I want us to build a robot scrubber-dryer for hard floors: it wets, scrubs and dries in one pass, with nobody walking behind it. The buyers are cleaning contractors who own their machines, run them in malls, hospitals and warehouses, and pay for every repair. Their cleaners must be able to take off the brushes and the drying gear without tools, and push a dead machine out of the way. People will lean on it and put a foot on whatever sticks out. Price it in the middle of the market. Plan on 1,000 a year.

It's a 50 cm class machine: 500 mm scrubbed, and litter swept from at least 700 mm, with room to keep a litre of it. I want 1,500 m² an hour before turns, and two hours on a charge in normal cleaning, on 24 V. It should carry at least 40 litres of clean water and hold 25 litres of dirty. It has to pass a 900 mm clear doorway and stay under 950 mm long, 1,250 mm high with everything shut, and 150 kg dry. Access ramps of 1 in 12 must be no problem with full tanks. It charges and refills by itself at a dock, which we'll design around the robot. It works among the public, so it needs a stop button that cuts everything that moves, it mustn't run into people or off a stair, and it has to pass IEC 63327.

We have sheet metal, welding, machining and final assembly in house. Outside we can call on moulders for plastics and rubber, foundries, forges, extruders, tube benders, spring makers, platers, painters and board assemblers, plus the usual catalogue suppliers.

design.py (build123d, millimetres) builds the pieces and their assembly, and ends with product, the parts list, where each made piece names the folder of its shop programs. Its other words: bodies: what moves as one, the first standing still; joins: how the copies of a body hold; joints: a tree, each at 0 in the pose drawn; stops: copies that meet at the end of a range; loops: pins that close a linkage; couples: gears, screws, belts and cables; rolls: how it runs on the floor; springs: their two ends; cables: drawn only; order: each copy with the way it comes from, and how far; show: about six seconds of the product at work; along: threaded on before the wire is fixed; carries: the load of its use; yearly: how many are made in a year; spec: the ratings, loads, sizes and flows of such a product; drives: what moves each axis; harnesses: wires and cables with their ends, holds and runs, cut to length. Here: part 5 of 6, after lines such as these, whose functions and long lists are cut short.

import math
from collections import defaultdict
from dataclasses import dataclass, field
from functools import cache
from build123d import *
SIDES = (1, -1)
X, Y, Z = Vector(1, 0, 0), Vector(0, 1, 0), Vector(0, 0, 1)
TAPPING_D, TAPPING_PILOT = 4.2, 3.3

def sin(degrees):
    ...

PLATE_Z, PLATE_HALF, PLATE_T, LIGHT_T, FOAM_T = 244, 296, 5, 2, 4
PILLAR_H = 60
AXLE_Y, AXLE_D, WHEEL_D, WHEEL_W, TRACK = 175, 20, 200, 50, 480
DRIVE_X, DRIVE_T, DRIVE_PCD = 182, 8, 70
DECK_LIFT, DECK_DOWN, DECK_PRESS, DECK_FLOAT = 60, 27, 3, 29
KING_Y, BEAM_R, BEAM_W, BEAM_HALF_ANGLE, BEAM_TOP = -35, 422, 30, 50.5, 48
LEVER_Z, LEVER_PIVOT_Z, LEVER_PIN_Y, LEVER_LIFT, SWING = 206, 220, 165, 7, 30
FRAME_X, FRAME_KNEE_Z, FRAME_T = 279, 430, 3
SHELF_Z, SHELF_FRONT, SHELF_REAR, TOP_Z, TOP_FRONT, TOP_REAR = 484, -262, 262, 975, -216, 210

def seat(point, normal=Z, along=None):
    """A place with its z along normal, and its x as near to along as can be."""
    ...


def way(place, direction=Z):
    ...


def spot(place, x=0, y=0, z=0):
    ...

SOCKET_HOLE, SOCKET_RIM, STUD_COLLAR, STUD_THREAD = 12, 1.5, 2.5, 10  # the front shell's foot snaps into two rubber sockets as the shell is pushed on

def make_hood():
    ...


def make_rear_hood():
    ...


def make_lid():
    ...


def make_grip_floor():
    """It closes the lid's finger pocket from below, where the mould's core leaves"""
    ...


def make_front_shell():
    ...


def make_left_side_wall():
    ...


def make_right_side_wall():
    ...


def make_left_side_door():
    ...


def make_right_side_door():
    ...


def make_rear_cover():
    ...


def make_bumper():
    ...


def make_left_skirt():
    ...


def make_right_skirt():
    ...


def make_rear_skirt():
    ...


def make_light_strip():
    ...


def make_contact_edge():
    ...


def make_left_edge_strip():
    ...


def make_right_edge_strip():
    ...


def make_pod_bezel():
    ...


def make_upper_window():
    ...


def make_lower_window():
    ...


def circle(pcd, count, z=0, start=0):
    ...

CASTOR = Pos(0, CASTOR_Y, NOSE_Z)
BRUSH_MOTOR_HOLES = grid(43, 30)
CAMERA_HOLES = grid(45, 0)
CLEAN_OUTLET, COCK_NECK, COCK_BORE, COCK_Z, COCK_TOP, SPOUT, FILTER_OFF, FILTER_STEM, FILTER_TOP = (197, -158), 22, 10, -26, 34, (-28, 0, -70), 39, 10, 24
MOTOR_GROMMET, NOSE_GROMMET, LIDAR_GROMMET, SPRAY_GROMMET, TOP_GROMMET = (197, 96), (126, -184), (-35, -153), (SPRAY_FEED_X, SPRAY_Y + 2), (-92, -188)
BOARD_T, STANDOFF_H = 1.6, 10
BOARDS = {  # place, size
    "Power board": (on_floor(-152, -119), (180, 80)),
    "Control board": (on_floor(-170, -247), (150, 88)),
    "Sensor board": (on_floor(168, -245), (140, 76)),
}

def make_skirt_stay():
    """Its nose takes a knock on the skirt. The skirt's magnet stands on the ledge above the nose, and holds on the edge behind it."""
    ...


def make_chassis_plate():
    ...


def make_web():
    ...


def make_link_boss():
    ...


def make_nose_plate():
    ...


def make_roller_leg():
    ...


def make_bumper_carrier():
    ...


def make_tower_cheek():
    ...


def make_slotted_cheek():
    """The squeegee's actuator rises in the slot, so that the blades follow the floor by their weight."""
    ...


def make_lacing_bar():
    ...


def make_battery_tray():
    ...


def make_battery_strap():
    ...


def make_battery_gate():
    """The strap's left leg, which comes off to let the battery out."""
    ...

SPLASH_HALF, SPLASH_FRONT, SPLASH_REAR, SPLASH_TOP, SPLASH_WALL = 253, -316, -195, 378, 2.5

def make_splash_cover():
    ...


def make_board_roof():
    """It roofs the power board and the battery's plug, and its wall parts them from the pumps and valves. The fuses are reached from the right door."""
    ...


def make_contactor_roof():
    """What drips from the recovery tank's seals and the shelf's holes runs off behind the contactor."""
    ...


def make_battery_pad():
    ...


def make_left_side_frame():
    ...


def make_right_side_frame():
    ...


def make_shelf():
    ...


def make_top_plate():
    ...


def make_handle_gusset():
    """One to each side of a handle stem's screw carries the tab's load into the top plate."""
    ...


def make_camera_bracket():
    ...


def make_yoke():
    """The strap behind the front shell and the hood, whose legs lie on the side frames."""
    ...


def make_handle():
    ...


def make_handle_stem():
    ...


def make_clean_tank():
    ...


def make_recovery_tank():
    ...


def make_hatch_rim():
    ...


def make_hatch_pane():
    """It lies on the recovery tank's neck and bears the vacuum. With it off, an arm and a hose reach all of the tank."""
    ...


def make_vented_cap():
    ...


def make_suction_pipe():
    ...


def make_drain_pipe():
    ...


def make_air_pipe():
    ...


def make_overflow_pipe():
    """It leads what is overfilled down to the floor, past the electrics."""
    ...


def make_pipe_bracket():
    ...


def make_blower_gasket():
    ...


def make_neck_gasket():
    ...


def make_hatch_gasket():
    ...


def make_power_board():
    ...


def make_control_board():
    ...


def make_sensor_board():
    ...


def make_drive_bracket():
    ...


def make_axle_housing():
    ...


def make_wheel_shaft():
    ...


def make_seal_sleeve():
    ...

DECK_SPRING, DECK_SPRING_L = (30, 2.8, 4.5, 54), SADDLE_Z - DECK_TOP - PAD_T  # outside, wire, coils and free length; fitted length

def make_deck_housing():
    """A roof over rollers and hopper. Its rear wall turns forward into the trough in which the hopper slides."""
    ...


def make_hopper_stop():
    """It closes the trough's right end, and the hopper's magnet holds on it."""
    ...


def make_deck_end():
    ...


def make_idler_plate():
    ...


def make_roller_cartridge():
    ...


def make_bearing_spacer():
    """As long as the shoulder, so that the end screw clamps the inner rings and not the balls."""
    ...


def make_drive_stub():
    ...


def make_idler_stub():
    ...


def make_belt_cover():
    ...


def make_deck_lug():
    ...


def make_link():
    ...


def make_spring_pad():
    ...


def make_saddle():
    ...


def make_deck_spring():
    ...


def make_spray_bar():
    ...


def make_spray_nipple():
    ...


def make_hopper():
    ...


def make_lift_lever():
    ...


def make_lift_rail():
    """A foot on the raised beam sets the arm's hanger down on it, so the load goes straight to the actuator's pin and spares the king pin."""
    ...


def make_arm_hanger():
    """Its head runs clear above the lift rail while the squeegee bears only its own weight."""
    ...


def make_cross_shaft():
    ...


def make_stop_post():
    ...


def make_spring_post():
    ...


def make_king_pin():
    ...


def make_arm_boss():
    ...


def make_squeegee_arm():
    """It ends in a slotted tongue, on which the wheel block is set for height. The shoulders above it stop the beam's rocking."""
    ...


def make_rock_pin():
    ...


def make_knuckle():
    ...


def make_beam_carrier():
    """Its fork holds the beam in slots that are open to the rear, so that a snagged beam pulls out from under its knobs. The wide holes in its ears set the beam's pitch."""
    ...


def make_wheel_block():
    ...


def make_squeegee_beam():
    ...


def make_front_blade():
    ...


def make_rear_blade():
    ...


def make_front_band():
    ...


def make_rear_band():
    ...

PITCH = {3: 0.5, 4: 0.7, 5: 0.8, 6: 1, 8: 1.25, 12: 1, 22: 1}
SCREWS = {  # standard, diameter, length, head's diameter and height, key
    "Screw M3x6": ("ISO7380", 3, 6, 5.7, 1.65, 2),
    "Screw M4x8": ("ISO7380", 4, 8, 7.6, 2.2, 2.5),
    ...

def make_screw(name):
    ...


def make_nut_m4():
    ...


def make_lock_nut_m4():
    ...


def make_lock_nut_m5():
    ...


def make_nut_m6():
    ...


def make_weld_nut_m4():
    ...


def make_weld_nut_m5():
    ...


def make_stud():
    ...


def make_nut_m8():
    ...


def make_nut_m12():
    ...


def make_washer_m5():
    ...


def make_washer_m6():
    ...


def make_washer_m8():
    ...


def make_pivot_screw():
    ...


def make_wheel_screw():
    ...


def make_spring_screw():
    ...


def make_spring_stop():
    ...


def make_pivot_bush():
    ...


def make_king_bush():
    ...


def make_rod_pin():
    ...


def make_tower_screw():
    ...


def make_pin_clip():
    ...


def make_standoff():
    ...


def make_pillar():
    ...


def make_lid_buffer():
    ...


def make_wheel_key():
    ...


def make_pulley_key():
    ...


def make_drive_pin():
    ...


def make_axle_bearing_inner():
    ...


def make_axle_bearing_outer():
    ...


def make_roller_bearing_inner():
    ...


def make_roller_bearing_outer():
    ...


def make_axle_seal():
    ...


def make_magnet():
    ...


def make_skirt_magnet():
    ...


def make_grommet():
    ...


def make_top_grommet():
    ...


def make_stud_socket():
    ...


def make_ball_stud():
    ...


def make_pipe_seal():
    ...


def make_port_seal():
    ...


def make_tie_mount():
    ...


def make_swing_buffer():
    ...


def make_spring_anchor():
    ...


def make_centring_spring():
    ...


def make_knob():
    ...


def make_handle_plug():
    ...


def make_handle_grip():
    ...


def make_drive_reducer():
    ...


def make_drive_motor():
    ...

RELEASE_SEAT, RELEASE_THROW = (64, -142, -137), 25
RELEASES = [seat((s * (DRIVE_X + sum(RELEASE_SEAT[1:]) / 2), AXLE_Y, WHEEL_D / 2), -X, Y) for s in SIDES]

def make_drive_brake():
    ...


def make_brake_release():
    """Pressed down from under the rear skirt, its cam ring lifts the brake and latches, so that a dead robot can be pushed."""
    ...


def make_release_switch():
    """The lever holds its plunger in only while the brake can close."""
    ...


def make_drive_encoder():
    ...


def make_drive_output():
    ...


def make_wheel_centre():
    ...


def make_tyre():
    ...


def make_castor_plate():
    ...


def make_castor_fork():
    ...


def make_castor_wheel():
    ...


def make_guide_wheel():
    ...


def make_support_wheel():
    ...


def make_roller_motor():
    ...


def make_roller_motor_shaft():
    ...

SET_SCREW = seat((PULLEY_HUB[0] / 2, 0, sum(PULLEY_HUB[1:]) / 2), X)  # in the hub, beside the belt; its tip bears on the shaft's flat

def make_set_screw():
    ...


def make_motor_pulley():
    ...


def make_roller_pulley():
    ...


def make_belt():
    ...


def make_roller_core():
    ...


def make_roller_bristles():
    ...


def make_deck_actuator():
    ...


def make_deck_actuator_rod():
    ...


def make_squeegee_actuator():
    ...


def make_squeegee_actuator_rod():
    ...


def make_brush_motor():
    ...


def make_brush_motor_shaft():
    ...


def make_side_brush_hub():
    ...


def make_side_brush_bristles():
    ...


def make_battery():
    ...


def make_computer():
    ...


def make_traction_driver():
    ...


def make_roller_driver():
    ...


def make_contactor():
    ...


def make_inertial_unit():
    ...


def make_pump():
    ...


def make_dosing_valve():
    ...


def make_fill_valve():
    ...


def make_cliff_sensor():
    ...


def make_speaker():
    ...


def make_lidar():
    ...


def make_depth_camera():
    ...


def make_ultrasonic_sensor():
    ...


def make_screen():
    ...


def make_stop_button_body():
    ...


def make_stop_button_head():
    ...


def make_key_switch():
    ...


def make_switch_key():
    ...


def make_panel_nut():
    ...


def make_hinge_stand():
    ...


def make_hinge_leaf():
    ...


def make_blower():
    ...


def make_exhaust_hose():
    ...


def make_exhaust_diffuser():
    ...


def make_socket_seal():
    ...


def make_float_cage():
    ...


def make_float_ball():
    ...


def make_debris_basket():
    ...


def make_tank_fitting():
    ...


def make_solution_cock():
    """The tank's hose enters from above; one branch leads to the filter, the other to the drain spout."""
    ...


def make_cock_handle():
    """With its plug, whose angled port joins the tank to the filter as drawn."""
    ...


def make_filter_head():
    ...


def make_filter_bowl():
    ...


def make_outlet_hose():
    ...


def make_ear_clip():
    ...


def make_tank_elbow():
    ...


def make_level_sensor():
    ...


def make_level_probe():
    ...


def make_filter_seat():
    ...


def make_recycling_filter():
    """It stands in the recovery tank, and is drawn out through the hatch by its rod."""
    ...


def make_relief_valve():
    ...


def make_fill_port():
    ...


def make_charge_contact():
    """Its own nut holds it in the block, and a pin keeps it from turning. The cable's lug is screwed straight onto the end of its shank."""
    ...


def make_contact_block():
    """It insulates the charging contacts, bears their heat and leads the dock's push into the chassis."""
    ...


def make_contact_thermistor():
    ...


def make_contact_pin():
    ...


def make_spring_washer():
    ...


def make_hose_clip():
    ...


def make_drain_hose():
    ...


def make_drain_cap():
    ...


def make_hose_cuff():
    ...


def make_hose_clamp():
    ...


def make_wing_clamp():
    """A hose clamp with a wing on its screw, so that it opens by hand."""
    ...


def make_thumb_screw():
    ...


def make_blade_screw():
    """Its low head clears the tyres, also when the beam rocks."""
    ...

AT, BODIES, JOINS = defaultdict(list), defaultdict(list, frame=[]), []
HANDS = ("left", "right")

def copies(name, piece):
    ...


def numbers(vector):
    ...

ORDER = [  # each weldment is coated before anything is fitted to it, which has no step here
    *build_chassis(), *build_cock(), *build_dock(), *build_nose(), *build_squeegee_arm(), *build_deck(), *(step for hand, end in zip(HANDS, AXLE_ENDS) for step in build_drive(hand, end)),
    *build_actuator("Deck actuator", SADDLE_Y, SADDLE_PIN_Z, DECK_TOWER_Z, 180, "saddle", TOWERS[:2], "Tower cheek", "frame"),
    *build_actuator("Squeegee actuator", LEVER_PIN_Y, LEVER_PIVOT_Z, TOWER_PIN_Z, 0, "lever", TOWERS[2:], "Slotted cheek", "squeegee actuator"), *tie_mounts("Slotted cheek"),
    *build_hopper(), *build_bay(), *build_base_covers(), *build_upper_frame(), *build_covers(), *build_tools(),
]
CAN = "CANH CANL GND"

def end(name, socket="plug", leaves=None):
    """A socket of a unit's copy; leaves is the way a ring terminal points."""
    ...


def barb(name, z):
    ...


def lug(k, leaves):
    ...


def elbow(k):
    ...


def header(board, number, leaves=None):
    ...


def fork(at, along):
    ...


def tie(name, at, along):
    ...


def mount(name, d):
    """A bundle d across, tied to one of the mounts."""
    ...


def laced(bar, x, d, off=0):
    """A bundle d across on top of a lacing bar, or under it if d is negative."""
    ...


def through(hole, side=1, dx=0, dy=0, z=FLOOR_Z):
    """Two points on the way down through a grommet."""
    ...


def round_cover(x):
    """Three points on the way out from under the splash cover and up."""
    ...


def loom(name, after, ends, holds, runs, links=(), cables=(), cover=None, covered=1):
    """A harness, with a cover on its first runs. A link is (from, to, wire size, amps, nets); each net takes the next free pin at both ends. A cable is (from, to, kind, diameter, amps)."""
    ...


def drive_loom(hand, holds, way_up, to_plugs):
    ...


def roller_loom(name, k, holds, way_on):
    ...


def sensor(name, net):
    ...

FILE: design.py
def pod_loom(hand, connector, holds, way_there):
    k = HANDS.index(hand)
    s = SIDES[k]
    pods = {place: end(f"Ultrasonic sensor-{first + k}") for place, first in (("front", 3), ("corner", 5), ("side", 7))}
    holds = {**holds, "shelf": mount(f"{hand} pods", 4), "frame": mount(f"{hand} side pod", 2)}
    runs = [["board", *way_there, "shelf"], ["shelf", (s * 150, -275, 535), "front"], ["shelf", (s * 215, -258, 525), (s * 248, -232, 546), "corner"],
            ["shelf", (s * 205, -255, 560), (s * 252, -222, 580), (s * 262, -180, 570), "frame", (s * 271, -80, 556), "side"]]
    return loom(f"{hand.capitalize()} pods", UPPER, {"board": header("Sensor", connector), **pods}, holds, runs, [sensor(place, f"ECHO_{hand}_{place}".upper()) for place in pods], cover="braid")


def hose(name, after, a, b, *stops):
    holds = {stop: mount(stop, 8) for stop in stops if isinstance(stop, str)}
    return loom(name, after, {"a": a, "b": b}, holds, [["a", *stops, "b"]], cables=[("a", "b", "PU hose 8x6", 8, 0)])


BAY, UPPER = "@battery strap", "@upper frame"
HARNESSES = [
    loom("Battery", BAY, {"battery": end("Battery-1", "load"), "plus": header("Power", 1, -Y), "minus": header("Power", 2, -Y)}, {}, [["battery", (-95, -162, 335), "plus"], ["battery", (-79, -162, 335), "minus"]],
         [("battery", "plus", "AWG6 silicone", 77, "VBAT"), ("battery", "minus", "AWG6 silicone", 77, "GND")]),
    loom("Contactor", BAY, {"feed": header("Power", 3, Y), "switched": header("Power", 4, Y), "in": end("Contactor-1", "in", -X), "out": end("Contactor-1", "out", -X)},
         {"y": fork((-118, -104, 345), Z - X * 0.4), "strap": mount("contactor", 13)},
         [["feed", "y"], ["switched", "y"], ["y", (-160, -92, 368), (-178, -55, 368), "strap"], ["strap", (-176, 85, 362), (-172, 128, 335), "in"], ["strap", (-184, 95, 364), (-184, 150, 335), "out"]],
         [("feed", "in", "AWG6 silicone", 74, "VBAT"), ("out", "switched", "AWG6 silicone", 74, "VMOT")]),
    loom("Traction supply", BAY, {"board": header("Power", 5), "driver": end("Traction driver-1", "supply")}, {}, [["board", (-229, -70, 330), "driver"]], [("board", "driver", "AWG12 silicone", 25, "GND V_TRACTION")]),
    loom("Blower supply", UPPER, {"board": header("Power", 6), "blower": end("Blower-1", "supply")}, {"strap": mount("blower", 8), "shelf": mount("blower 2", 8)},
         [["board", (-203, -88, 370), "strap", (-174, 90, 398), (-135, 122, 455), "shelf", (25, 120, 445), (45, 115, 390), "blower"]], [("board", "blower", "AWG12 silicone", 19, "GND V_BLOWER")]),
    loom("Roller supply", BAY, {"board": header("Power", 7), "driver": end("Roller driver-1", "supply")}, {"right": mount("roller 1", 8), "left": mount("roller 2", 8)},
         [["board", (-190, -92, 390), (-190, -40, 435), (-175, 5, 455), "right", "left", (140, -30, 458), (200, -52, 440), "driver"]], [("board", "driver", "AWG12 silicone", 24, "GND V_ROLLER")]),
    loom("Control supply", BAY, {"power": header("Power", 8), "control": header("Control", 1)}, {}, [["power", (-172, -155, 340), "control"]], [("power", "control", "AWG16", 6, "V_AUX GND"), ("power", "control", "AWG18", 1, "V_LOGIC GND")]),
    loom("Computer supply", BAY, {"board": header("Power", 9), "computer": end("Computer-1", "supply")}, {}, [["board", (-140, -130, 335), (-100, -200, 350), "computer"]], [("board", "computer", "AWG18", 2, "V_PC GND")]),
    loom("Charge", BAY, {"battery": end("Battery-1", "charge"), "plus": lug(1, -X - Z / 2), "minus": lug(2, -X - Z)}, {"a": mount("charge", 11), "b": mount("charge 2", 11)},
         [["battery", (-240, 90, 412), (-236, 205, 360), (-200, 245, 285), "a", "b"], ["b", (-32, 258, 292), "plus"], ["b", (-20, 248, 290), (25, 256, 296), "minus"]],
         [("battery", "plus", "AWG8 silicone", 40, "V_CHARGE"), ("battery", "minus", "AWG8 silicone", 40, "GND")]),
    loom("Battery signals", BAY, {"battery": end("Battery-1", "signals"), "switch": end("Key switch-1"), "plus": end("Contact thermistor-1", "lead"), "minus": end("Contact thermistor-2", "lead")},
         {"tower": mount("key", 4), "y": fork((5, 248, 377), X + Y / 2)},
         [["battery", "tower"], ["tower", (-28, 222, 388), "switch"], ["tower", (-29, 222, 375), "y"], ["y", "plus"], ["y", (60, 268, 380), "minus"]],
         [("battery", "switch", "AWG24", 0.01, "ENABLE_A ENABLE_B"), ("battery", "plus", "AWG24", 0.01, "NTC1_A NTC1_B"), ("battery", "minus", "AWG24", 0.01, "NTC2_A NTC2_B")], cover="braid"),
    loom("Battery link", BAY, {"battery": end("Battery-1", "bus"), "driver": end("Traction driver-1", "bus out")}, {}, [["battery", (-215, 20, 335), "driver"]], [("battery", "driver", "AWG26", 0.05, CAN)], cover="twisted"),
    drive_loom("left", {"left": laced(2, 120, 9.5, -5), "middle": laced(2, -40, 9.5, -5), "right": laced(2, -110, 9.5, -5), "y": fork((-242, 35, 365), Y)}, [(185, 108, 310), "left", "middle", "right", (-200, 108, 335), (-240, 80, 362), "y"], [["y", "phases"], ["y", "feedback"]]),
    drive_loom("right", {"post": tie("Pillar-8", (-193, 75, 296), Z)}, ["post"], [["post", (-225, 60, 335), "phases"], ["post", (-208, 48, 325), "feedback"]]),
    roller_loom("Front roller", 1, {"post": tie("Pillar-7", (193, 75, 296), Z), "y": fork((208, 40, 345), Y)}, ["post"]),
    roller_loom("Rear roller", 2, {"right": laced(2, -60, 8.4, 6), "left": laced(2, 80, 8.4, 6), "y": fork((250, 60, 345), Y)}, [(-188, 116, 300), (-152, 132, 318), "right", "left", (160, 128, 328), (232, 108, 340)]),
    loom("Front loom", BAY, {"board": header("Control", 2), "lift": end("Deck actuator-1"), "valve": end("Dosing valve-1"), "pump": end("Pump-1"), "brush": end("Brush motor-1"), "light": end("Light strip-1")},
         {"right": laced(1, -80, -7.5), "left": laced(1, 60, -6), "y": fork((124, -205, 215), Y + Z)},
         [["board", (-128, -198, 300), "right", "left", (112, -183, 292), *through(NOSE_GROMMET, 1, -4, 3), "y"], ["right", (-20, -162, 287), "lift"], ["left", (92, -150, 290), "valve"], ["left", (108, -160, 305), (126, -128, 322), "pump"],
          ["y", (132, -262, 178), "brush"], ["y", (128, -300, 205), "light"]],
         [("board", "lift", "AWG22", 2, "DECK_A DECK_B"), ("board", "lift", "AWG26", 0.01, "+3V3 DECK_POS GND"), ("board", "valve", "AWG22", 0.2, "DOSE_P DOSE_N"), ("board", "pump", "AWG22", 0.8, "PUMP_P PUMP_N"),
          ("board", "brush", "AWG22", 2, "LEFT_P LEFT_N"), ("board", "light", "AWG24", 0.3, "V_LOGIC LIGHT_N")], cover="braid"),
    loom("Right brush", BAY, {"board": header("Control", 3), "brush": end("Brush motor-2")}, {}, [["board", (-112, -200, 288), *through(NOSE_GROMMET, -1), (-132, -255, 180), "brush"]], [("board", "brush", "AWG22", 2, "RIGHT_N RIGHT_P")], cover="sleeve"),
    loom("Rear loom", UPPER, {"board": header("Control", 4), "bus": end("Traction driver-1", "bus"), "coil": end("Contactor-1", "coil"), "lift": end("Squeegee actuator-1"), "blower": end("Blower-1", "speed"), "pump": end("Pump-2"), "valve": end("Fill valve-1")},
         {"strap": mount("rear loom", 8), "right": laced(2, -120, -7.5), "left": laced(2, 20, -7)},
         [["board", (-212, -175, 345), (-218, -100, 352), (-195, -52, 325), "strap", (-174, 95, 290), (-158, 107, 298), "right", "left"], ["strap", (-185, 35, 300), (-200, 5, 308), "bus"], ["right", (-92, 136, 314), "coil"],
          ["left", (48, 160, 292), (38, 208, 286), "lift"], ["left", (68, 150, 300), "blower"], ["left", (80, 138, 308), "pump"], ["left", (60, 170, 285), (90, 212, 305), "valve"]],
         [("board", "bus", "AWG26", 0.05, CAN), ("board", "coil", "AWG22", 0.2, "COIL_P COIL_N"), ("board", "lift", "AWG22", 2, "LEVER_A LEVER_B"), ("board", "lift", "AWG26", 0.01, "+3V3 LEVER_POS GND"),
          ("board", "blower", "AWG26", 0.01, "BLOWER_PWM BLOWER_TACH GND"), ("board", "pump", "AWG22", 0.8, "RECYCLE_P RECYCLE_N"), ("board", "valve", "AWG22", 0.2, "FILL_P FILL_N")], cover="braid"),
    loom("Sensor link", BAY, {"control": header("Control", 5), "sensor": header("Sensor", 1)}, {"right": laced(1, -80, 3.6), "left": laced(1, 80, 3.6)}, [["control", (-150, -200, 325), "right", "left", (112, -198, 315), "sensor"]],
         [("control", "sensor", "AWG24", 0.2, "V_LOGIC " + CAN)], cover="twisted"),
    loom("Computer link", BAY, {"board": header("Control", 7), "computer": end("Computer-1", "bus")}, {}, [["board", (-85, -248, 320), "computer"]], [("board", "computer", "AWG26", 0.05, CAN)], cover="twisted"),
    loom("Roller link", UPPER, {"board": header("Sensor", 2), "driver": end("Roller driver-1", "bus")}, {"frame": mount("bus", 2.2)}, [["board", (245, -195, 325), "frame", (262, -60, 325), "driver"]], [("board", "driver", "AWG26", 0.05, CAN)], cover="twisted"),
    pod_loom("left", 3, {}, [*round_cover(175), (175, -262, 420)]),
    pod_loom("right", 4, {"left": mount("pods 1", 4), "right": mount("pods 2", 4)}, [*round_cover(150), (135, -228, 450), "left", "right", (-160, -238, 440), (-173, -255, 420)]),
    loom("Nose sensors", BAY, {"board": header("Sensor", 5), "left cliff": end("Cliff sensor-1"), "right cliff": end("Cliff sensor-2"), "edge": end("Contact edge-1")},
         {"y": fork((140, -305, 186), Y), "left": mount("left nose", 3), "right": mount("right nose", 2)},
         [["board", (140, -200, 285), *through(NOSE_GROMMET, 1, 5, -4), (142, -240, 205), "y"], ["y", "left cliff"], ["y", (125, -348, 172), (100, -343, 150), "left", "right", (-104, -338, 165), "right cliff"], ["left", (44, -358, 135), (40, -362, 85), "edge"]],
         [sensor("left cliff", "CLIFF_LEFT"), sensor("right cliff", "CLIFF_RIGHT"), ("board", "edge", "AWG26", 0.01, "EDGE GND")], cover="braid"),
    loom("Edge stop", BAY, {"edge": end("Contact edge-1", "stop"), "driver": end("Traction driver-1", "inhibit")}, {"nose": mount("edge 1", 3), "under": mount("edge 2", 3), "floor": mount("edge 3", 3)},
         [["edge", (-40, -362, 85), (-46, -358, 138), (-58, -340, 152), "nose", (-80, -290, 175), (-116, -275, 222), "under", (-121, -200, 226), *through(NOSE_GROMMET, -1, 4, 6)[::-1], (-152, -169, 272), "floor", (-252, -160, 285), (-258, -85, 312), "driver"]],
         [("edge", "driver", "AWG26", 0.01, "INHIBIT GND")], cover="sleeve"),
    loom("Rear sensors", UPPER, {"board": header("Sensor", 6), "clean": end("Level sensor-1"), "waste": end("Level probe-1"), "inertial": end("Inertial unit-1"), "left": end("Ultrasonic sensor-1"), "right": end("Ultrasonic sensor-2")},
         {"a": mount("level 1", 5.5), "b": mount("level 2", 5), "c": mount("rear 1", 4.5), "d": mount("rear 2", 4.5)},
         [["board", *round_cover(200), (184, -212, 450), "a", (246, -120, 473), "b", (246, 190, 472), (215, 240, 472), "c", (120, 250, 445), (70, 270, 445), "d", (-25, 270, 440), (-32, 245, 340), (-60, 222, 300), "inertial"],
          ["a", (208, -172, 450), (150, -176, 428), "clean"], ["b", (240, 84, 445), (200, 90, 426), "waste"], ["d", (-15, 272, 490), (45, 266, 535), "left"], ["d", (-45, 268, 510), "right"]],
         [sensor("clean", "LEVEL_CLEAN"), sensor("waste", "LEVEL_WASTE"), sensor("inertial", "IMU_TX IMU_RX"), sensor("left", "ECHO_LEFT_REAR"), sensor("right", "ECHO_RIGHT_REAR")], cover="braid"),
    loom("Lidar", BAY, {"computer": end("Computer-1", "lidar"), "lidar": end("Lidar-1")}, {}, [["computer", (*LIDAR_GROMMET, PLATE_Z + 2), (-25, -195, 200), "lidar"]], cables=[("computer", "lidar", "slim Cat6 patch cable", 3.8, 0.2)]),
    loom("Top loom", UPPER, {**{f"usb {k}": end("Computer-1", f"usb {k}") for k in (1, 2, 3)}, "audio": end("Computer-1", "audio"), "board": header("Control", 6), "upper": end("Depth camera-1"), "lower": end("Depth camera-2"),
                             "speaker": end("Speaker-1"), "screen": end("Screen-1"), "stop": end("Stop button body-1")},
         {"out": fork((-42, SPLASH_REAR + 14, SPLASH_TOP), Z), "foot": mount("riser", 10), "waist": laced(3, 0, -10), "head": laced(3, 120, -10), "y": fork((-85, -222, 870), Z), "front": mount("top 1", 6.5), "rear": mount("top 2", 6), "tail": mount("lid tail", 6), "lid": mount("lid", 6)},
         [["out", (-38, -212, 408), (-32, -258, 420), "foot", (-36, -260, 525), (-52, -255, 565), "waist", "head", "y", *through(TOP_GROMMET, z=TOP_Z + FRAME_T)[::-1], (-92, -160, 1014), "front", (-86, 20, 992), "rear", (-116, 135, 1016), (-104, 185, 1018), (-102, 188, 1040), "tail", "lid"],
          ["board", (-92, -250, 335), (-60, -210, 352), "out"], ["lid", (-60, 0, 1045), (-15, -32, 1026), "stop"], *([f"usb {k}", "out"] for k in (1, 2, 3)), ["audio", (10, -200, 345), "out"],
          ["y", (-84, -236, 960), "upper"], ["y", (-84, -234, 915), "lower"], ["front", (-92, -55, 1015), "speaker"], ["lid", (-70, 32, 1072), "screen"]],
         [("audio", "speaker", "AWG24", 0.6, "SPEAKER_P SPEAKER_N"), ("board", "stop", "AWG24 flex", 0.2, "V_LOGIC COIL_P STOP GND")],
         [("usb 1", "upper", "USB cable", 4, 0.4), ("usb 2", "lower", "USB cable", 4, 0.4), ("usb 3", "screen", "USB cable", 4, 0.8)], "braid", 3),
    hose("Clean feed", BAY, barb("Filter head-1", FILTER_TOP), end("Dosing valve-1", "in"), (234, -148, 380), (195, -126, 422), (115, -106, 422), (75, -98, 375)),
    hose("Pump feed", BAY, end("Dosing valve-1", "out"), end("Pump-1", "in"), (150, -98, 372)),
    hose("Spray feed", BAY, end("Pump-1", "out"), barb("Spray nipple-1", 24), (140, -130, 385), *through(SPRAY_GROMMET)),
    hose("Waste feed", UPPER, barb("Filter seat-1", -24), end("Pump-2", "in"), (72, 100, 405), (125, 108, 378), (165, 145, 376)),
    hose("Recycled return", UPPER, end("Pump-2", "out"), elbow(1), (205, 134, 385), (215, 112, 450), "return", (215, -60, 466)),
    hose("Dock inlet", BAY, end("Fill valve-1", "in"), barb("Fill port-1", -24), (30, 226, 264), (-8, 244, 270)),
    hose("Dock fill", UPPER, end("Fill valve-1", "out"), elbow(2), (170, 205, 366), (190, 168, 392), (191, 128, 420), (193, 100, 460), "fill", (180, -60, 466)),
]


if __name__ == "__main__":
    assembly = Compound(children=[
        *copies("Chassis plate", make_chassis_plate()),  # Chassis plate
        *copies("Web", make_web()),  # Web
        *copies("Link boss", make_link_boss()),  # Link boss
        *copies("Nose plate", make_nose_plate()),  # Nose plate
        *copies("Roller leg", make_roller_leg()),  # Roller leg
        *copies("Skirt stay", make_skirt_stay()),  # Skirt stay
        *copies("Stop post", make_stop_post()),  # Stop post
        *copies("Swing buffer", make_swing_buffer()),  # Swing buffer
        *copies("Grommet", make_grommet()),  # Grommet
        *copies("Stud socket", make_stud_socket()),  # Stud socket
        *copies("Pivot bush", make_pivot_bush()),  # Pivot bush
        *copies("Castor plate", make_castor_plate()),  # Castor plate
        *copies("Castor fork", make_castor_fork()),  # Castor fork
        *copies("Castor wheel", make_castor_wheel()),  # Castor wheel
        *copies("Screw M8x20", make_screw("Screw M8x20")),  # Screw M8x20
        *copies("Nut M8", make_nut_m8()),  # Nut M8
        *copies("Brush motor", make_brush_motor()),  # Brush motor
        *copies("Brush motor shaft", make_brush_motor_shaft()),  # Brush motor shaft
        *copies("Screw M5x12, thread lock", make_screw("Screw M5x12, thread lock")),  # Screw M5x12, thread lock
        *copies("Cliff sensor", make_cliff_sensor()),  # Cliff sensor
        *copies("Screw M4x8", make_screw("Screw M4x8")),  # Screw M4x8
        *copies("Tie mount", make_tie_mount()),  # Tie mount
        *copies("Pillar", make_pillar()),  # Pillar
        *copies("Lidar", make_lidar()),  # Lidar
        *copies("Bumper carrier", make_bumper_carrier()),  # Bumper carrier
        *copies("Screw M5x10, thread lock", make_screw("Screw M5x10, thread lock")),  # Screw M5x10, thread lock
        *copies("Lift lever", make_lift_lever()),  # Lift lever
        *copies("King pin", make_king_pin()),  # King pin
        *copies("Cross shaft", make_cross_shaft()),  # Cross shaft
        *copies("Spring post", make_spring_post()),  # Spring post
        *copies("Lift rail", make_lift_rail()),  # Lift rail
        *copies("Squeegee arm", make_squeegee_arm()),  # Squeegee arm
        *copies("Arm boss", make_arm_boss()),  # Arm boss
        *copies("Wheel block", make_wheel_block()),  # Wheel block
        *copies("Rock pin", make_rock_pin()),  # Rock pin
        *copies("Arm hanger", make_arm_hanger()),  # Arm hanger
        *copies("Knuckle", make_knuckle()),  # Knuckle
        *copies("Beam carrier", make_beam_carrier()),  # Beam carrier
        *copies("Support wheel", make_support_wheel()),  # Support wheel
        *copies("King bush", make_king_bush()),  # King bush
        *copies("Spring anchor", make_spring_anchor()),  # Spring anchor
        *copies("Guide wheel", make_guide_wheel()),  # Guide wheel
        *copies("Wheel screw", make_wheel_screw()),  # Wheel screw
        *copies("Washer M6", make_washer_m6()),  # Washer M6
        *copies("Screw M6x12, thread lock", make_screw("Screw M6x12, thread lock")),  # Screw M6x12, thread lock
        *copies("Centring spring", make_centring_spring()),  # Centring spring

        *copies("Pivot screw", make_pivot_screw()),  # Pivot screw
        *copies("Deck housing", make_deck_housing()),  # Deck housing
        *copies("Spray bar", make_spray_bar()),  # Spray bar
        *copies("Spray nipple", make_spray_nipple()),  # Spray nipple
        *copies("Spring pad", make_spring_pad()),  # Spring pad
        *copies("Hopper stop", make_hopper_stop()),  # Hopper stop
        *copies("Deck end", make_deck_end()),  # Deck end
        *copies("Deck lug", make_deck_lug()),  # Deck lug
        *copies("Link", make_link()),  # Link
        *copies("Nut M6", make_nut_m6()),  # Nut M6
        *copies("Drive stub", make_drive_stub()),  # Drive stub
        *copies("Roller cartridge", make_roller_cartridge()),  # Roller cartridge
        *copies("Roller bearing inner", make_roller_bearing_inner()),  # Roller bearing inner
        *copies("Roller bearing outer", make_roller_bearing_outer()),  # Roller bearing outer
        *copies("Bearing spacer", make_bearing_spacer()),  # Bearing spacer
        *copies("Drive pin", make_drive_pin()),  # Drive pin
        *copies("Screw M4x10, thread lock", make_screw("Screw M4x10, thread lock")),  # Screw M4x10, thread lock
        *copies("Roller motor", make_roller_motor()),  # Roller motor
        *copies("Roller motor shaft", make_roller_motor_shaft()),  # Roller motor shaft
        *copies("Motor pulley", make_motor_pulley()),  # Motor pulley
        *copies("Set screw", make_set_screw()),  # Set screw
        *copies("Pulley key", make_pulley_key()),  # Pulley key
        *copies("Roller pulley", make_roller_pulley()),  # Roller pulley
        *copies("Washer M5", make_washer_m5()),  # Washer M5
        *copies("Belt", make_belt()),  # Belt
        *copies("Belt cover", make_belt_cover()),  # Belt cover
        *copies("Roller core", make_roller_core()),  # Roller core
        *copies("Roller bristles", make_roller_bristles()),  # Roller bristles
        *copies("Idler stub", make_idler_stub()),  # Idler stub
        *copies("Idler plate", make_idler_plate()),  # Idler plate
        *copies("Thumb screw", make_thumb_screw()),  # Thumb screw
        *copies("Spring stop", make_spring_stop()),  # Spring stop
        *copies("Deck spring", make_deck_spring()),  # Deck spring
        *copies("Saddle", make_saddle()),  # Saddle
        *copies("Spring screw", make_spring_screw()),  # Spring screw
        *copies("Hopper", make_hopper()),  # Hopper
        *copies("Magnet", make_magnet()),  # Magnet
        *copies("Lock nut M4", make_lock_nut_m4()),  # Lock nut M4
        *copies("Wheel shaft", make_wheel_shaft()),  # Wheel shaft
        *copies("Axle bearing inner", make_axle_bearing_inner()),  # Axle bearing inner
        *copies("Axle bearing outer", make_axle_bearing_outer()),  # Axle bearing outer
        *copies("Wheel key", make_wheel_key()),  # Wheel key
        *copies("Axle housing", make_axle_housing()),  # Axle housing
        *copies("Drive bracket", make_drive_bracket()),  # Drive bracket
        *copies("Drive reducer", make_drive_reducer()),  # Drive reducer
        *copies("Drive motor", make_drive_motor()),  # Drive motor
        *copies("Drive brake", make_drive_brake()),  # Drive brake
        *copies("Brake release", make_brake_release()),  # Brake release
        *copies("Release switch", make_release_switch()),  # Release switch
        *copies("Drive encoder", make_drive_encoder()),  # Drive encoder
        *copies("Drive output", make_drive_output()),  # Drive output
        *copies("Screw M6x25", make_screw("Screw M6x25")),  # Screw M6x25
        *copies("Seal sleeve", make_seal_sleeve()),  # Seal sleeve
        *copies("Axle seal", make_axle_seal()),  # Axle seal
        *copies("Wheel centre", make_wheel_centre()),  # Wheel centre
        *copies("Tyre", make_tyre()),  # Tyre
        *copies("Washer M8", make_washer_m8()),  # Washer M8
        *copies("Screw M8x16, thread lock", make_screw("Screw M8x16, thread lock")),  # Screw M8x16, thread lock
        *copies("Deck actuator", make_deck_actuator()),  # Deck actuator
        *copies("Deck actuator rod", make_deck_actuator_rod()),  # Deck actuator rod
        *copies("Tower cheek", make_tower_cheek()),  # Tower cheek
        *copies("Tower screw", make_tower_screw()),  # Tower screw
        *copies("Rod pin", make_rod_pin()),  # Rod pin
        *copies("Pin clip", make_pin_clip()),  # Pin clip
        *copies("Squeegee actuator", make_squeegee_actuator()),  # Squeegee actuator
        *copies("Squeegee actuator rod", make_squeegee_actuator_rod()),  # Squeegee actuator rod
        *copies("Slotted cheek", make_slotted_cheek()),  # Slotted cheek
        *copies("Computer", make_computer()),  # Computer
        *copies("Traction driver", make_traction_driver()),  # Traction driver
        *copies("Roller driver", make_roller_driver()),  # Roller driver
        *copies("Contactor", make_contactor()),  # Contactor
        *copies("Inertial unit", make_inertial_unit()),  # Inertial unit
        *copies("Pump", make_pump()),  # Pump
        *copies("Dosing valve", make_dosing_valve()),  # Dosing valve
        *copies("Fill valve", make_fill_valve()),  # Fill valve
        *copies("Recycling filter", make_recycling_filter()),  # Recycling filter
        *copies("Standoff", make_standoff()),  # Standoff
        *copies("Power board", make_power_board()),  # Power board
        *copies("Screw M3x6", make_screw("Screw M3x6")),  # Screw M3x6
        *copies("Control board", make_control_board()),  # Control board
        *copies("Sensor board", make_sensor_board()),  # Sensor board
        *copies("Lacing bar", make_lacing_bar()),  # Lacing bar
        *copies("Battery tray", make_battery_tray()),  # Battery tray
        *copies("Battery", make_battery()),  # Battery
        *copies("Battery strap", make_battery_strap()),  # Battery strap
        *copies("Battery gate", make_battery_gate()),  # Battery gate
        *copies("Splash cover", make_splash_cover()),  # Splash cover
        *copies("Battery pad", make_battery_pad()),  # Battery pad
        *copies("Board roof", make_board_roof()),  # Board roof
        *copies("Contactor roof", make_contactor_roof()),  # Contactor roof
        *copies("Screw M6x10", make_screw("Screw M6x10")),  # Screw M6x10
        *copies("Skirt magnet", make_skirt_magnet()),  # Skirt magnet
        *copies("Left skirt", make_left_skirt()),  # Left skirt
        *copies("Left edge strip", make_left_edge_strip()),  # Left edge strip
        *copies("Right skirt", make_right_skirt()),  # Right skirt
        *copies("Right edge strip", make_right_edge_strip()),  # Right edge strip
        *copies("Rear skirt", make_rear_skirt()),  # Rear skirt
        *copies("Long tapping screw", make_screw("Long tapping screw")),  # Long tapping screw
        *copies("Bumper", make_bumper()),  # Bumper
        *copies("Light strip", make_light_strip()),  # Light strip
        *copies("Contact edge", make_contact_edge()),  # Contact edge
        *copies("Tapping screw", make_screw("Tapping screw")),  # Tapping screw
        *copies("Recovery tank", make_recovery_tank()),  # Recovery tank
        *copies("Neck gasket", make_neck_gasket()),  # Neck gasket
        *copies("Port seal", make_port_seal()),  # Port seal
        *copies("Tank fitting", make_tank_fitting()),  # Tank fitting
        *copies("Solution cock", make_solution_cock()),  # Solution cock
        *copies("Cock handle", make_cock_handle()),  # Cock handle
        *copies("Filter head", make_filter_head()),  # Filter head
        *copies("Filter bowl", make_filter_bowl()),  # Filter bowl
        *copies("Outlet hose", make_outlet_hose()),  # Outlet hose
        *copies("Ear clip", make_ear_clip()),  # Ear clip
        *copies("Level sensor", make_level_sensor()),  # Level sensor
        *copies("Level probe", make_level_probe()),  # Level probe
        *copies("Tank elbow", make_tank_elbow()),  # Tank elbow
        *copies("Filter seat", make_filter_seat()),  # Filter seat
        *copies("Overflow pipe", make_overflow_pipe()),  # Overflow pipe
        *copies("Hatch gasket", make_hatch_gasket()),  # Hatch gasket
        *copies("Pipe seal", make_pipe_seal()),  # Pipe seal
        *copies("Shelf", make_shelf()),  # Shelf
        *copies("Weld nut M5", make_weld_nut_m5()),  # Weld nut M5
        *copies("Weld nut M4", make_weld_nut_m4()),  # Weld nut M4
        *copies("Stud", make_stud()),  # Stud
        *copies("Clean tank", make_clean_tank()),  # Clean tank
        *copies("Air pipe", make_air_pipe()),  # Air pipe
        *copies("Suction pipe", make_suction_pipe()),  # Suction pipe
        *copies("Drain pipe", make_drain_pipe()),  # Drain pipe
        *copies("Pipe bracket", make_pipe_bracket()),  # Pipe bracket
        *copies("Debris basket", make_debris_basket()),  # Debris basket
        *copies("Socket seal", make_socket_seal()),  # Socket seal
        *copies("Float cage", make_float_cage()),  # Float cage
        *copies("Float ball", make_float_ball()),  # Float ball
        *copies("Blower gasket", make_blower_gasket()),  # Blower gasket
        *copies("Blower", make_blower()),  # Blower
        *copies("Lock nut M5", make_lock_nut_m5()),  # Lock nut M5
        *copies("Exhaust hose", make_exhaust_hose()),  # Exhaust hose
        *copies("Exhaust diffuser", make_exhaust_diffuser()),  # Exhaust diffuser
        *copies("Hose clamp", make_hose_clamp()),  # Hose clamp
        *copies("Top plate", make_top_plate()),  # Top plate
        *copies("Handle gusset", make_handle_gusset()),  # Handle gusset
        *copies("Top grommet", make_top_grommet()),  # Top grommet
        *copies("Left side frame", make_left_side_frame()),  # Left side frame
        *copies("Right side frame", make_right_side_frame()),  # Right side frame
        *copies("Camera bracket", make_camera_bracket()),  # Camera bracket
        *copies("Depth camera", make_depth_camera()),  # Depth camera
        *copies("Screw M4x12", make_screw("Screw M4x12")),  # Screw M4x12
        *copies("Speaker", make_speaker()),  # Speaker
        *copies("Lid buffer", make_lid_buffer()),  # Lid buffer
        *copies("Rear cover", make_rear_cover()),  # Rear cover
        *copies("Pod bezel", make_pod_bezel()),  # Pod bezel
        *copies("Ultrasonic sensor", make_ultrasonic_sensor()),  # Ultrasonic sensor
        *copies("Nut M12", make_nut_m12()),  # Nut M12
        *copies("Charge contact", make_charge_contact()),  # Charge contact
        *copies("Contact block", make_contact_block()),  # Contact block
        *copies("Contact thermistor", make_contact_thermistor()),  # Contact thermistor
        *copies("Contact pin", make_contact_pin()),  # Contact pin
        *copies("Spring washer", make_spring_washer()),  # Spring washer
        *copies("Screw M6x12", make_screw("Screw M6x12")),  # Screw M6x12
        *copies("Fill port", make_fill_port()),  # Fill port
        *copies("Key switch", make_key_switch()),  # Key switch
        *copies("Switch key", make_switch_key()),  # Switch key
        *copies("Panel nut", make_panel_nut()),  # Panel nut
        *copies("Hose clip", make_hose_clip()),  # Hose clip
        *copies("Nut M4", make_nut_m4()),  # Nut M4
        *copies("Rear hood", make_rear_hood()),  # Rear hood
        *copies("Handle", make_handle()),  # Handle
        *copies("Handle stem", make_handle_stem()),  # Handle stem
        *copies("Handle plug", make_handle_plug()),  # Handle plug
        *copies("Handle grip", make_handle_grip()),  # Handle grip
        *copies("Front shell", make_front_shell()),  # Front shell
        *copies("Ball stud", make_ball_stud()),  # Ball stud
        *copies("Yoke", make_yoke()),  # Yoke
        *copies("Hood", make_hood()),  # Hood
        *copies("Upper window", make_upper_window()),  # Upper window
        *copies("Lower window", make_lower_window()),  # Lower window
        *copies("Lid", make_lid()),  # Lid
        *copies("Grip floor", make_grip_floor()),  # Grip floor
        *copies("Screen", make_screen()),  # Screen
        *copies("Stop button body", make_stop_button_body()),  # Stop button body
        *copies("Stop button head", make_stop_button_head()),  # Stop button head
        *copies("Hinge leaf", make_hinge_leaf()),  # Hinge leaf
        *copies("Hinge stand", make_hinge_stand()),  # Hinge stand
        *copies("Vented cap", make_vented_cap()),  # Vented cap
        *copies("Hatch pane", make_hatch_pane()),  # Hatch pane
        *copies("Hatch rim", make_hatch_rim()),  # Hatch rim
        *copies("Relief valve", make_relief_valve()),  # Relief valve
        *copies("Left side wall", make_left_side_wall()),  # Left side wall
        *copies("Left side door", make_left_side_door()),  # Left side door
        *copies("Right side wall", make_right_side_wall()),  # Right side wall
        *copies("Right side door", make_right_side_door()),  # Right side door
        *copies("Side brush hub", make_side_brush_hub()),  # Side brush hub
        *copies("Side brush bristles", make_side_brush_bristles()),  # Side brush bristles
        *copies("Squeegee beam", make_squeegee_beam()),  # Squeegee beam
        *copies("Front blade", make_front_blade()),  # Front blade
        *copies("Front band", make_front_band()),  # Front band
        *copies("Rear blade", make_rear_blade()),  # Rear blade
        *copies("Rear band", make_rear_band()),  # Rear band
        *copies("Blade screw", make_blade_screw()),  # Blade screw
        *copies("Knob", make_knob()),  # Knob
        *copies("Hose cuff", make_hose_cuff()),  # Hose cuff
        *copies("Wing clamp", make_wing_clamp()),  # Wing clamp
        *copies("Drain hose", make_drain_hose()),  # Drain hose
        *copies("Drain cap", make_drain_cap()),  # Drain cap
    ])


# ======== The product

GREY, WHITE, BASE_GREY, FRAME_PAINT = "#98a2a3 paint", "#e6e6e0 paint", "#858c8f paint", "#2b2d30 paint"
STEEL, STAINLESS, DECK_STEEL = "mild steel S235", "stainless steel 304", "stainless steel 430"


def made(material, finish, *names, **more):
    return {name: {"folder": name.lower().replace(" ", "_"), "material": material, "finish": finish, **more} for name in names}


def bought(what, material, finish, grams, *threads, **more):
    return {"bought": what, "material": material, "finish": finish, "grams": grams, **({"threads": [one for some in threads for one in some]} if threads else {}), **more}


def thread(d, z0, z1, places=(Pos(),), male=False):
    return [{"male": male, "d": d, "pitch": PITCH[d], "from": numbers(spot(place, z=z0)), "to": numbers(spot(place, z=z1))} for place in places]


def hinge(name, on, place, moves=None, **more):
    return {"name": name, "type": "hinge", "on": on, "moves": moves or name, "at": numbers(place.position), "axis": numbers(way(place)), **more}


def slide(name, on, moves, at, axis, travel, start=0, **more):
    return {"name": name, "type": "slide", "on": on, "moves": moves, "at": numbers(at), "axis": numbers(axis), "range": [start, travel], **more}


DRIVE = "brushless gear motor 24 V 300 W 3000 rpm, planetary reducer 30:1, 19 N m at its output, spring brake 2 N m with latching hand release and sealed release switch, encoder 1024 lines"
WHEEL = "drive wheel 200 x 50, polyurethane on aluminium, bore 20 with keyway"
CASTOR_UNIT = "sealed swivel castor 100 x 32, polyurethane, 150 kg, plate 100 x 85"
ROLLER_MOTOR = "brushless motor 24 V 250 W 1600 rpm, 1.5 N m, Hall encoder, IP65"
ROLLER_BRUSH = "roller brush 80 x 500, PP bristles 0.4"
BRUSH_MOTOR = "worm gear motor 24 V 48 W, 40:1, 80 rpm, 3.5 N m, suppressed, IP65, grooved hexagon shaft"
SIDE_BRUSH = "side brush 270, nylon bristles, snap-on hub"
LIFTS = [f"electric linear actuator 24 V, {force} N, {speed} mm/s, stroke {stroke}, self-locking, end switches and potentiometer" for force, speed, stroke in ((1000, 10, 100), (1500, 6, 50))]
STOP_BUTTON = "emergency stop button 22 mm, 36 mm low head, twist release, 2 NC"
KEY = "panel key switch 22 mm, 2 positions, maintained, 1 NO, with plug"
LID_HINGE = "concealed gooseneck torque hinge 1.5 N m on a stand, stop at 90 degrees"
SOLUTION_COCK = "three-way plug cock DN10 with detents, bulkhead M22x1, 12 mm barb, 12 mm push-fit outlet and drain spout"
SOLUTION_FILTER = "mini bowl strainer, 100 mesh, 12 mm stem, 6 mm barb"
FLOAT_VALVE = "float shut-off for a 38 mm standpipe"
LEVER_STROKE = round((LEVER_PIN_Y - KING_Y) * sin(LEVER_LIFT), 1)

PIECES = {
    **made("ABS", GREY, "Hood", "Rear hood", "Lid"),
    **made("ABS", WHITE, "Front shell", "Left side wall", "Right side wall", "Left side door", "Right side door", "Rear cover"),
    **made("ABS", "#f0f0ec plastic", "Pod bezel"),
    **made("PC-ABS", BASE_GREY, "Bumper", "Left skirt", "Right skirt", "Rear skirt"),
    **made("rubber EPDM", "black rubber", "Left edge strip", "Right edge strip", "Hatch rim", "Vented cap"),
    **made("acrylic", "#121214 plastic", "Upper window", "Lower window"),
    **made("acrylic", "clear plastic", "Hatch pane"),
    **made(STEEL, FRAME_PAINT, "Chassis plate", "Web", "Link boss", "Nose plate", "Bumper carrier", "Tower cheek", "Slotted cheek", "Battery tray", "Battery strap", "Battery gate", "Left side frame", "Right side frame", "Shelf", "Top plate",
           "Camera bracket", "Yoke", "Lacing bar", "Drive bracket", "Arm boss", "Arm hanger", "Stop post", "Skirt stay", "Roller leg", "Handle gusset", "Pipe bracket"),
    **made("structural steel S355", FRAME_PAINT, "Squeegee arm"),
    **made(STEEL, "zinc steel", "Lift lever", "King pin", "Cross shaft", "Spring post", "Saddle", "Wheel block", "Knuckle", "Lift rail"),
    **made(STEEL, GREY, "Handle", "Handle stem"),
    **made(DECK_STEEL, "stainless steel", "Deck housing", "Hopper stop", "Deck end", "Deck lug", "Spring pad", "Idler plate", "Link"),
    **made(STAINLESS, "stainless steel", "Spray bar", "Spray nipple", "Front band", "Rear band", "Air pipe", "Suction pipe", "Drain pipe", "Overflow pipe", "Deck spring"),
    **made("stainless steel 303", "stainless steel", "Drive stub", "Idler stub", "Bearing spacer", "Seal sleeve"),
    **made("alloy steel 42CrMo4", "blackened steel", "Wheel shaft"),
    **made("aluminium 6061-T6", "aluminium", "Axle housing", "Roller cartridge"),
    **made("aluminium A356", "aluminium", "Squeegee beam"),
    **made("rubber NR", "#8a4a38 rubber", "Front blade", "Rear blade"),
    **made("HDPE", "#dfe6e8 plastic", "Clean tank"),
    **made("HDPE", "#55595c plastic", "Recovery tank"),
    **made("PP", "black plastic", "Hopper", "Belt cover"),
    **made("ABS V0", "black plastic", "Splash cover"),
    **made("foam", "black foam", "Battery pad", "Blower gasket", "Neck gasket", "Hatch gasket"),
    **made("brass C360", "nickel", "Charge contact"),
    **made("FR4", "green plastic", *BOARDS),
    **made("phenolic laminate", "#4a3526 plastic", "Contact block"),
    **made(STEEL, FRAME_PAINT, "Board roof", "Contactor roof"),
    **made("structural steel S355", "zinc steel", "Beam carrier"),
    **made(STAINLESS, FRAME_PAINT, "Rock pin"),
    **made("ABS", "#98a2a3 plastic", "Grip floor"),
    **{name: {"bought": f"{standard} {'' if standard == 'TAPPING' else 'M'}{d}x{length}", "material": STAINLESS, "finish": "stainless steel"} for name, (standard, d, length, *_) in SCREWS.items()},
    "Nut M4": {"bought": "ISO4032 M4"},
    "Nut M6": {"bought": "ISO4035 M6", "material": STAINLESS, "finish": "stainless steel"},
    "Nut M8": {"bought": "ISO10511 M8"},
    "Nut M12": {"bought": "ISO4035 M12x1"},  # with its fine thread it is sold as ISO 8675
    "Pin clip": {"bought": "DIN6799 8"},
    "Drive pin": {"bought": "ISO2338 6x32"},
    "Contact pin": {"bought": "ISO2338 3x8"},
    "Stud": {"bought": "STUD M5x20"},
    **{f"Lock nut M{d}": {"bought": f"ISO10511 M{d}"} for d in (4, 5)},
    **{f"Weld nut M{d}": bought(f"round projection weld nut M{d}, {d + 5} x {d + 1}, unplated", STEEL, FRAME_PAINT, d - 2, thread(d, 0, d + 1)) for d in (4, 5)},
    "Magnet": bought("ferrite pot magnet 20 x 6, stud M4, 30 N, sealed", "steel", "nickel", 11, thread(4, 0, -8, male=True)),
    "Spring stop": bought(f"spacer 8.2 x 12 x {DECK_SPRING_L - DECK_FLOAT}", "acetal (POM)", "white plastic", 2),
    "Skirt magnet": bought("neodymium block magnet 25 x 10 x 8, epoxy-coated, 25 N on a coated 5 mm edge", "NdFeB", "black paint", 15),
    **{f"Axle bearing {ring}": {"bought": "BEARING 6204"} for ring in ("inner", "outer")},  # ordered as 6204-2RS
    **{f"Roller bearing {ring}": {"bought": "BEARING 6001"} for ring in ("inner", "outer")},  # ordered stainless, as S6001-2RS
    "Washer M5": bought("large washer ISO7093 M5, 15 x 1.2", STAINLESS, "stainless steel", 1.5),
    "Washer M6": bought("large washer ISO7094 M6, 22 x 2", STAINLESS, "stainless steel", 5),
    "Washer M8": bought("large washer ISO7094 M8, 28 x 3", STAINLESS, "stainless steel", 13),
    "Spring washer": bought("conical spring washer DIN6796 M6, 14 x 1.5", "stainless spring steel 301", "stainless steel", 1.4),
    "Pivot screw": bought("shoulder screw 8 x 10, M6, with thread lock", STAINLESS, "stainless steel", 11, thread(6, 0, -11, male=True)),
    "Wheel screw": bought("shoulder screw 8 x 25, M6, with thread lock", STAINLESS, "stainless steel", 17, thread(6, 0, -11, male=True)),
    "Spring screw": bought("shoulder screw 8 x 55, M6, with thread lock", STAINLESS, "stainless steel", 29, thread(6, 0, -11, male=True)),
    "Thumb screw": bought("knurled thumb screw DIN464 M4x8", STAINLESS, "stainless steel", 9, thread(4, 0, -8, male=True)),
    "Blade screw": bought("low knurled thumb screw DIN653 M4x12", STAINLESS, "stainless steel", 7, thread(4, 0, -12, male=True)),
    "Knob": bought("star knob 40, stud M8x16", "PA6 and steel", "black plastic", 31, thread(8, 0, -16, male=True)),
    "Standoff": bought("male-female hexagon standoff M3 x 10 + 5", "brass", "brass", 2, thread(3, 0, -5, male=True), thread(3, STANDOFF_H, STANDOFF_H - 6)),
    "Pillar": bought("male-female hexagon standoff M5 x 60 + 6", "steel", "zinc steel", 39, thread(5, 0, -6, male=True), thread(5, PILLAR_H, PILLAR_H - 10)),
    "Lid buffer": bought("rubber buffer 15 x 20, stud M5", "rubber", "black rubber", 7, thread(5, 0, -8, male=True)),
    "Spring anchor": bought("spring anchor post M5", STAINLESS, "stainless steel", 4, thread(5, 0, -7, male=True)),
    "Centring spring": bought("extension spring 2 x 13, free length 148, 1.8 N/mm", "stainless spring steel 301", "stainless steel", 52, flexible=True),
    "Swing buffer": bought("rubber sleeve 15.5 x 22 x 42", "rubber EPDM", "black rubber", 9),
    "Pivot bush": bought("flanged polymer bush 8 x 10 x 7", "acetal (POM)", "grey plastic", 0.5),
    "King bush": bought("flanged polymer bush 16 x 18 x 12", "acetal (POM)", "grey plastic", 1.2),
    "Tower screw": bought("shoulder screw 10 x 50, M8", STAINLESS, "stainless steel", 44, thread(8, 0, -13, male=True)),
    "Tie mount": bought("self-adhesive cable tie mount 20 x 20", "PA6", "black plastic", 1),
    "Rod pin": bought("grooved clevis pin 10 x 34", "steel", "zinc steel", 25),
    "Wheel key": bought("parallel key DIN6885 A 6x6x22", "steel C45", "steel", 6),
    "Pulley key": bought("parallel key DIN6885 A 4x4x14", STAINLESS, "stainless steel", 2),
    "Axle seal": bought("shaft seal 25 x 40 x 7", "rubber NBR", "black rubber", 9),
    "Grommet": bought("rubber grommet for a 30 hole in 5 mm plate, bore 25", "rubber EPDM", "black rubber", 3),
    "Top grommet": bought("rubber grommet for a 30 hole in 3 mm sheet, bore 25, with a 10 mm collar", "rubber EPDM", "black rubber", 7),
    "Stud socket": bought("rubber socket for an 8 mm ball stud, for a 12 hole in 5 mm plate", "rubber EPDM", "black rubber", 1.2),
    "Ball stud": bought("ball stud 8 with hexagon collar and tapping thread 4.2 x 10", STAINLESS, "stainless steel", 6, [{"male": True, "d": TAPPING_D, "pitch": -1.4, "from": [0, 0, 0], "to": [0, 0, -STUD_THREAD]}]),
    "Port seal": bought("top-hat tank seal 16 x 20", "rubber EPDM", "black rubber", 2),
    "Exhaust hose": bought("rubber elbow hose 32 x 38, 90 degrees, with a 38 mm cuff", "rubber EPDM", "black rubber", 55),
    "Exhaust diffuser": bought("snap-in air diffuser 56 with a spigot for a 32 mm hose", "PP", "#e6e6e0 plastic", 17),
    "Pipe seal": bought("push-in tank seal for a 38 pipe", "rubber EPDM", "black rubber", 7),
    "Socket seal": bought("ribbed socket seal for a 38 pipe, 42 x 9", "rubber EPDM", "black rubber", 3),
    "Handle grip": bought("self-adhesive rubber grip tape 25 x 1, one metre", "rubber EPDM", "#5c605c rubber", 27),
    "Handle plug": bought("domed tube plug 25", "LDPE", "#98a2a3 plastic", 5),
    "Drive reducer": bought(DRIVE, "steel and aluminium", "aluminium", 1500, thread(6, 0, -12, circle(DRIVE_PCD, 4, 0, 45))),
    "Drive motor": bought(DRIVE, "steel and aluminium", "black paint", 1700),
    "Drive brake": bought(DRIVE, "steel", "zinc steel", 450),
    "Brake release": bought(DRIVE, "steel", "red paint", 80),
    "Release switch": bought(DRIVE, "PA6", "black plastic", 5),
    "Drive encoder": bought(DRIVE, "PA6", "black plastic", 60),
    "Drive output": bought(DRIVE, "steel", "steel", 200),
    "Wheel centre": bought(WHEEL, "aluminium", "aluminium", 950),
    "Tyre": bought(WHEEL, "polyurethane", "grey rubber", 520),
    "Castor plate": bought(CASTOR_UNIT, "zinc steel", "zinc steel", 295),
    "Castor fork": bought(CASTOR_UNIT, "zinc steel", "zinc steel", 304),
    "Castor wheel": bought(CASTOR_UNIT, "polyurethane", "grey rubber", 198),
    "Guide wheel": bought("wheel 46 x 22, polyurethane, bore 8", "polyurethane", "#33352f plastic", 38),
    "Support wheel": bought("wheel 40 x 22, polyurethane, bore 8", "polyurethane", "#33352f plastic", 29),
    "Roller motor": bought(ROLLER_MOTOR, "steel and aluminium", "black paint", 2200, thread(4, 0, -8, circle(38, 4, 0, 45))),
    "Roller motor shaft": bought(ROLLER_MOTOR, "steel", "steel", 82),
    "Motor pulley": bought("timing pulley HTD 5M, 14 teeth, 15 mm belt, with hub, bore 10 with flat", "aluminium 6061", "aluminium", 20, thread(4, 0, -6, [SET_SCREW])),
    "Set screw": {"bought": "ISO4026 M4x6"},
    "Roller pulley": bought("timing pulley HTD 5M, 28 teeth, 15 mm belt, bore 12, keyway", "aluminium 6061", "aluminium", 58),
    "Belt": bought("timing belt HTD 5M, 15 wide, endless, 320 long, 64 teeth", "rubber", "black rubber", 17, flexible=True),
    "Roller core": bought(ROLLER_BRUSH, "PP", "black plastic", 490),
    "Roller bristles": bought(ROLLER_BRUSH, "PP bristles", "#d8d4c4 plastic", 210),
    "Brush motor": bought(BRUSH_MOTOR, "steel and zinc", "black paint", 750, thread(5, 0, 9, BRUSH_MOTOR_HOLES)),
    "Brush motor shaft": bought(BRUSH_MOTOR, STAINLESS, "stainless steel", 95),
    "Side brush hub": bought(SIDE_BRUSH, "PP", "black plastic", 90),
    "Side brush bristles": bought(SIDE_BRUSH, "nylon bristles", "#171715 plastic", 110),
    "Deck actuator": bought(LIFTS[0], "aluminium and zinc", "aluminium", 765),
    "Deck actuator rod": bought(LIFTS[0], "stainless steel", "chrome", 265),
    "Squeegee actuator": bought(LIFTS[1], "aluminium and zinc", "aluminium", 675),
    "Squeegee actuator rod": bought(LIFTS[1], "stainless steel", "chrome", 215),
    "Battery": bought("LiFePO4 battery 24 V 60 Ah with BMS protection, 100 A continuous, thermistor, 90 A fuse, coulomb counter on isolated CAN, switch input, two NTC inputs and a charge port that blocks reverse current", "ABS case", "#27496d plastic", 15000),
    "Computer": bought("fanless navigation computer 24 V 30 W with CAN and Wi-Fi", "aluminium", "black paint", 900),
    "Traction driver": bought("dual brushless servo driver 24 V, 2 x 15 A, 30 A peak, supply current limit, CAN, brake outputs, two enable inputs, forward inhibit input", "aluminium", "#3a3f45 paint", 420),
    "Roller driver": bought("dual brushless driver 24 V, 2 x 15 A, 25 A peak, supply current limit, CAN, potted", "aluminium", "#3a3f45 paint", 440),
    "Contactor": bought("sealed DC contactor 100 A, coil 24 V 5 W", "PA6-GF30", "black plastic", 280),
    "Inertial unit": bought("inertial measurement unit, 6 axes, 5 V", "aluminium", "red paint", 30),
    "Pump": bought("diaphragm pump 24 V 20 W, 1.5 L/min, suppressed", "PP and steel", "black plastic", 480),
    "Dosing valve": bought("solenoid water valve 24 V 5 W, normally closed", "PA6", "blue plastic", 110),
    "Fill valve": bought("solenoid water valve 24 V 5 W, normally closed, angled", "PA6", "blue plastic", 110),
    "Recycling filter": bought("submerged filter cartridge 50 x 210, three stages to 50 um, with push-on socket and lifting rod", "PP", "#c9d6dc plastic", 150),
    "Filter seat": bought("barbed push-in tank fitting with 14 mm spigot, 6 mm barb", "PP", "white plastic", 7),
    "Relief valve": bought("vacuum relief valve, opens at 10 kPa, barbed push-in stem", "PP", "black plastic", 15),
    "Blower": bought("brushless bypass vacuum blower 24 V 450 W, 18 kPa, with driver, silencer and rubber mounts", "aluminium and steel", "zinc steel", 2300),
    "Float cage": bought(FLOAT_VALVE, "PP", "black plastic", 70),
    "Float ball": bought(FLOAT_VALVE, "PP", "white plastic", 8),
    "Debris basket": bought("inlet deflector with debris basket for a 38 mm standpipe", "PP", "yellow plastic", 70),
    "Outlet hose": bought("EPDM water hose 12 x 18, cut to length", "rubber EPDM", "black rubber", 36),
    "Ear clip": bought("one-ear hose clip 18.5", STAINLESS, "stainless steel", 3),
    "Tank fitting": bought("barbed push-in tank fitting, 12 mm barb", "PP", "white plastic", 5),
    "Solution cock": bought(SOLUTION_COCK, "PP", "grey plastic", 30, thread(COCK_NECK, 0, 14, male=True)),
    "Cock handle": bought(SOLUTION_COCK, "PP", "blue plastic", 10),
    "Filter head": bought(SOLUTION_FILTER, "PP", "black plastic", 14),
    "Filter bowl": bought(SOLUTION_FILTER, "PP", "clear plastic", 14),
    "Tank elbow": bought("barbed push-in tank elbow with check valve, 6 mm barb", "PP", "white plastic", 6),
    "Contact thermistor": bought("insulated NTC thermistor 10k in a ring lug M12, with leads", "copper and epoxy", "nickel", 3),
    "Level sensor": bought("hydrostatic level sensor 5 V, barbed push-in stem", "PP", "black plastic", 14),
    "Level probe": bought("capacitive level probe 5 V, 400 long, barbed push-in stem", "PP", "black plastic", 45),
    "Fill port": bought("dock fill coupling with check valve, M12x1", "acetal (POM)", "blue plastic", 10, thread(12, 0, -12, male=True)),
    "Drain hose": bought("drain hose with 38 mm cuff and pinch sleeve", "rubber EPDM", "black rubber", 330),
    "Drain cap": bought("drain hose cap 46", "rubber EPDM", "black rubber", 55),
    "Hose clip": bought("hose clip 46 on a foot", "PA6", "black plastic", 45),
    "Hose cuff": bought("cuff of the 38 mm stretch suction hose", "rubber EPDM", "black rubber", 22),
    "Hose clamp": bought("worm-drive hose clip 32-50", STAINLESS, "stainless steel", 20),
    "Wing clamp": bought("worm-drive hose clip 32-50 with wing screw", STAINLESS, "stainless steel", 25),
    "Lidar": bought("planar lidar, 270 degrees, 25 m, Ethernet with power, 4 W", "PC and aluminium", "black plastic", 230),
    "Depth camera": bought("colour and depth camera, USB 3, 5 V 2 W", "aluminium", "black paint", 60, thread(3, 0, 6, CAMERA_HOLES)),
    "Ultrasonic sensor": bought("twin ultrasonic sensor 40 kHz, 5 V, M12x1 stem, with lead", "ABS", "#f0f0ec plastic", 22, thread(12, 0, -11, male=True)),
    "Cliff sensor": bought("infrared cliff sensor 5 V", "ABS", "black plastic", 15),
    "Speaker": bought("boxed speaker 8 ohm 3 W", "ABS", "black plastic", 70),
    "Screen": bought("touch screen 7 inch, USB-C, 5 V 4 W, with adhesive gasket", "glass and ABS", "#101418 plastic", 260),
    "Light strip": bought("opal silicone LED strip 24 V 7 W, self-adhesive", "silicone", "#f2ffff plastic", 60),
    "Contact edge": bought("pressure-sensitive safety edge, two contacts, self-adhesive", "rubber EPDM", "black rubber", 220),
    "Stop button body": bought(STOP_BUTTON, "stainless steel", "chrome", 40, thread(22, 0, -16, male=True)),
    "Stop button head": bought(STOP_BUTTON, "aluminium", "#e0452a plastic", 14),
    "Key switch": bought(KEY, "zinc", "chrome", 45, thread(22, 0, -16, male=True)),
    "Switch key": bought(KEY, "brass", "nickel", 28),
    "Panel nut": bought("panel nut M22x1", "brass", "nickel", 6, thread(22, 0, 4)),
    "Hinge stand": bought(LID_HINGE, "zinc", "black paint", 95),
    "Hinge leaf": bought(LID_HINGE, "zinc", "black paint", 55),
}

product = {
    "name": "Autonomous floor scrubber robot",
    "yearly": 1000,
    "pieces": PIECES,
    "bodies": dict(BODIES),
    "joins": JOINS,
    "joints": [
        *(hinge(f"{hand} wheel", "frame", seat((s * TRACK / 2, AXLE_Y, WHEEL_D / 2), X)) for hand, s in zip(HANDS, SIDES)),
        *(hinge(f"{hand} brake release", "frame", RELEASES[k - 1], range=[0, RELEASE_THROW], holds_by=[f"Drive brake-{k}", f"Brake release-{k}"]) for k, hand in enumerate(HANDS, 1)),
        hinge("castor swivel", "frame", CASTOR, "castor fork"),
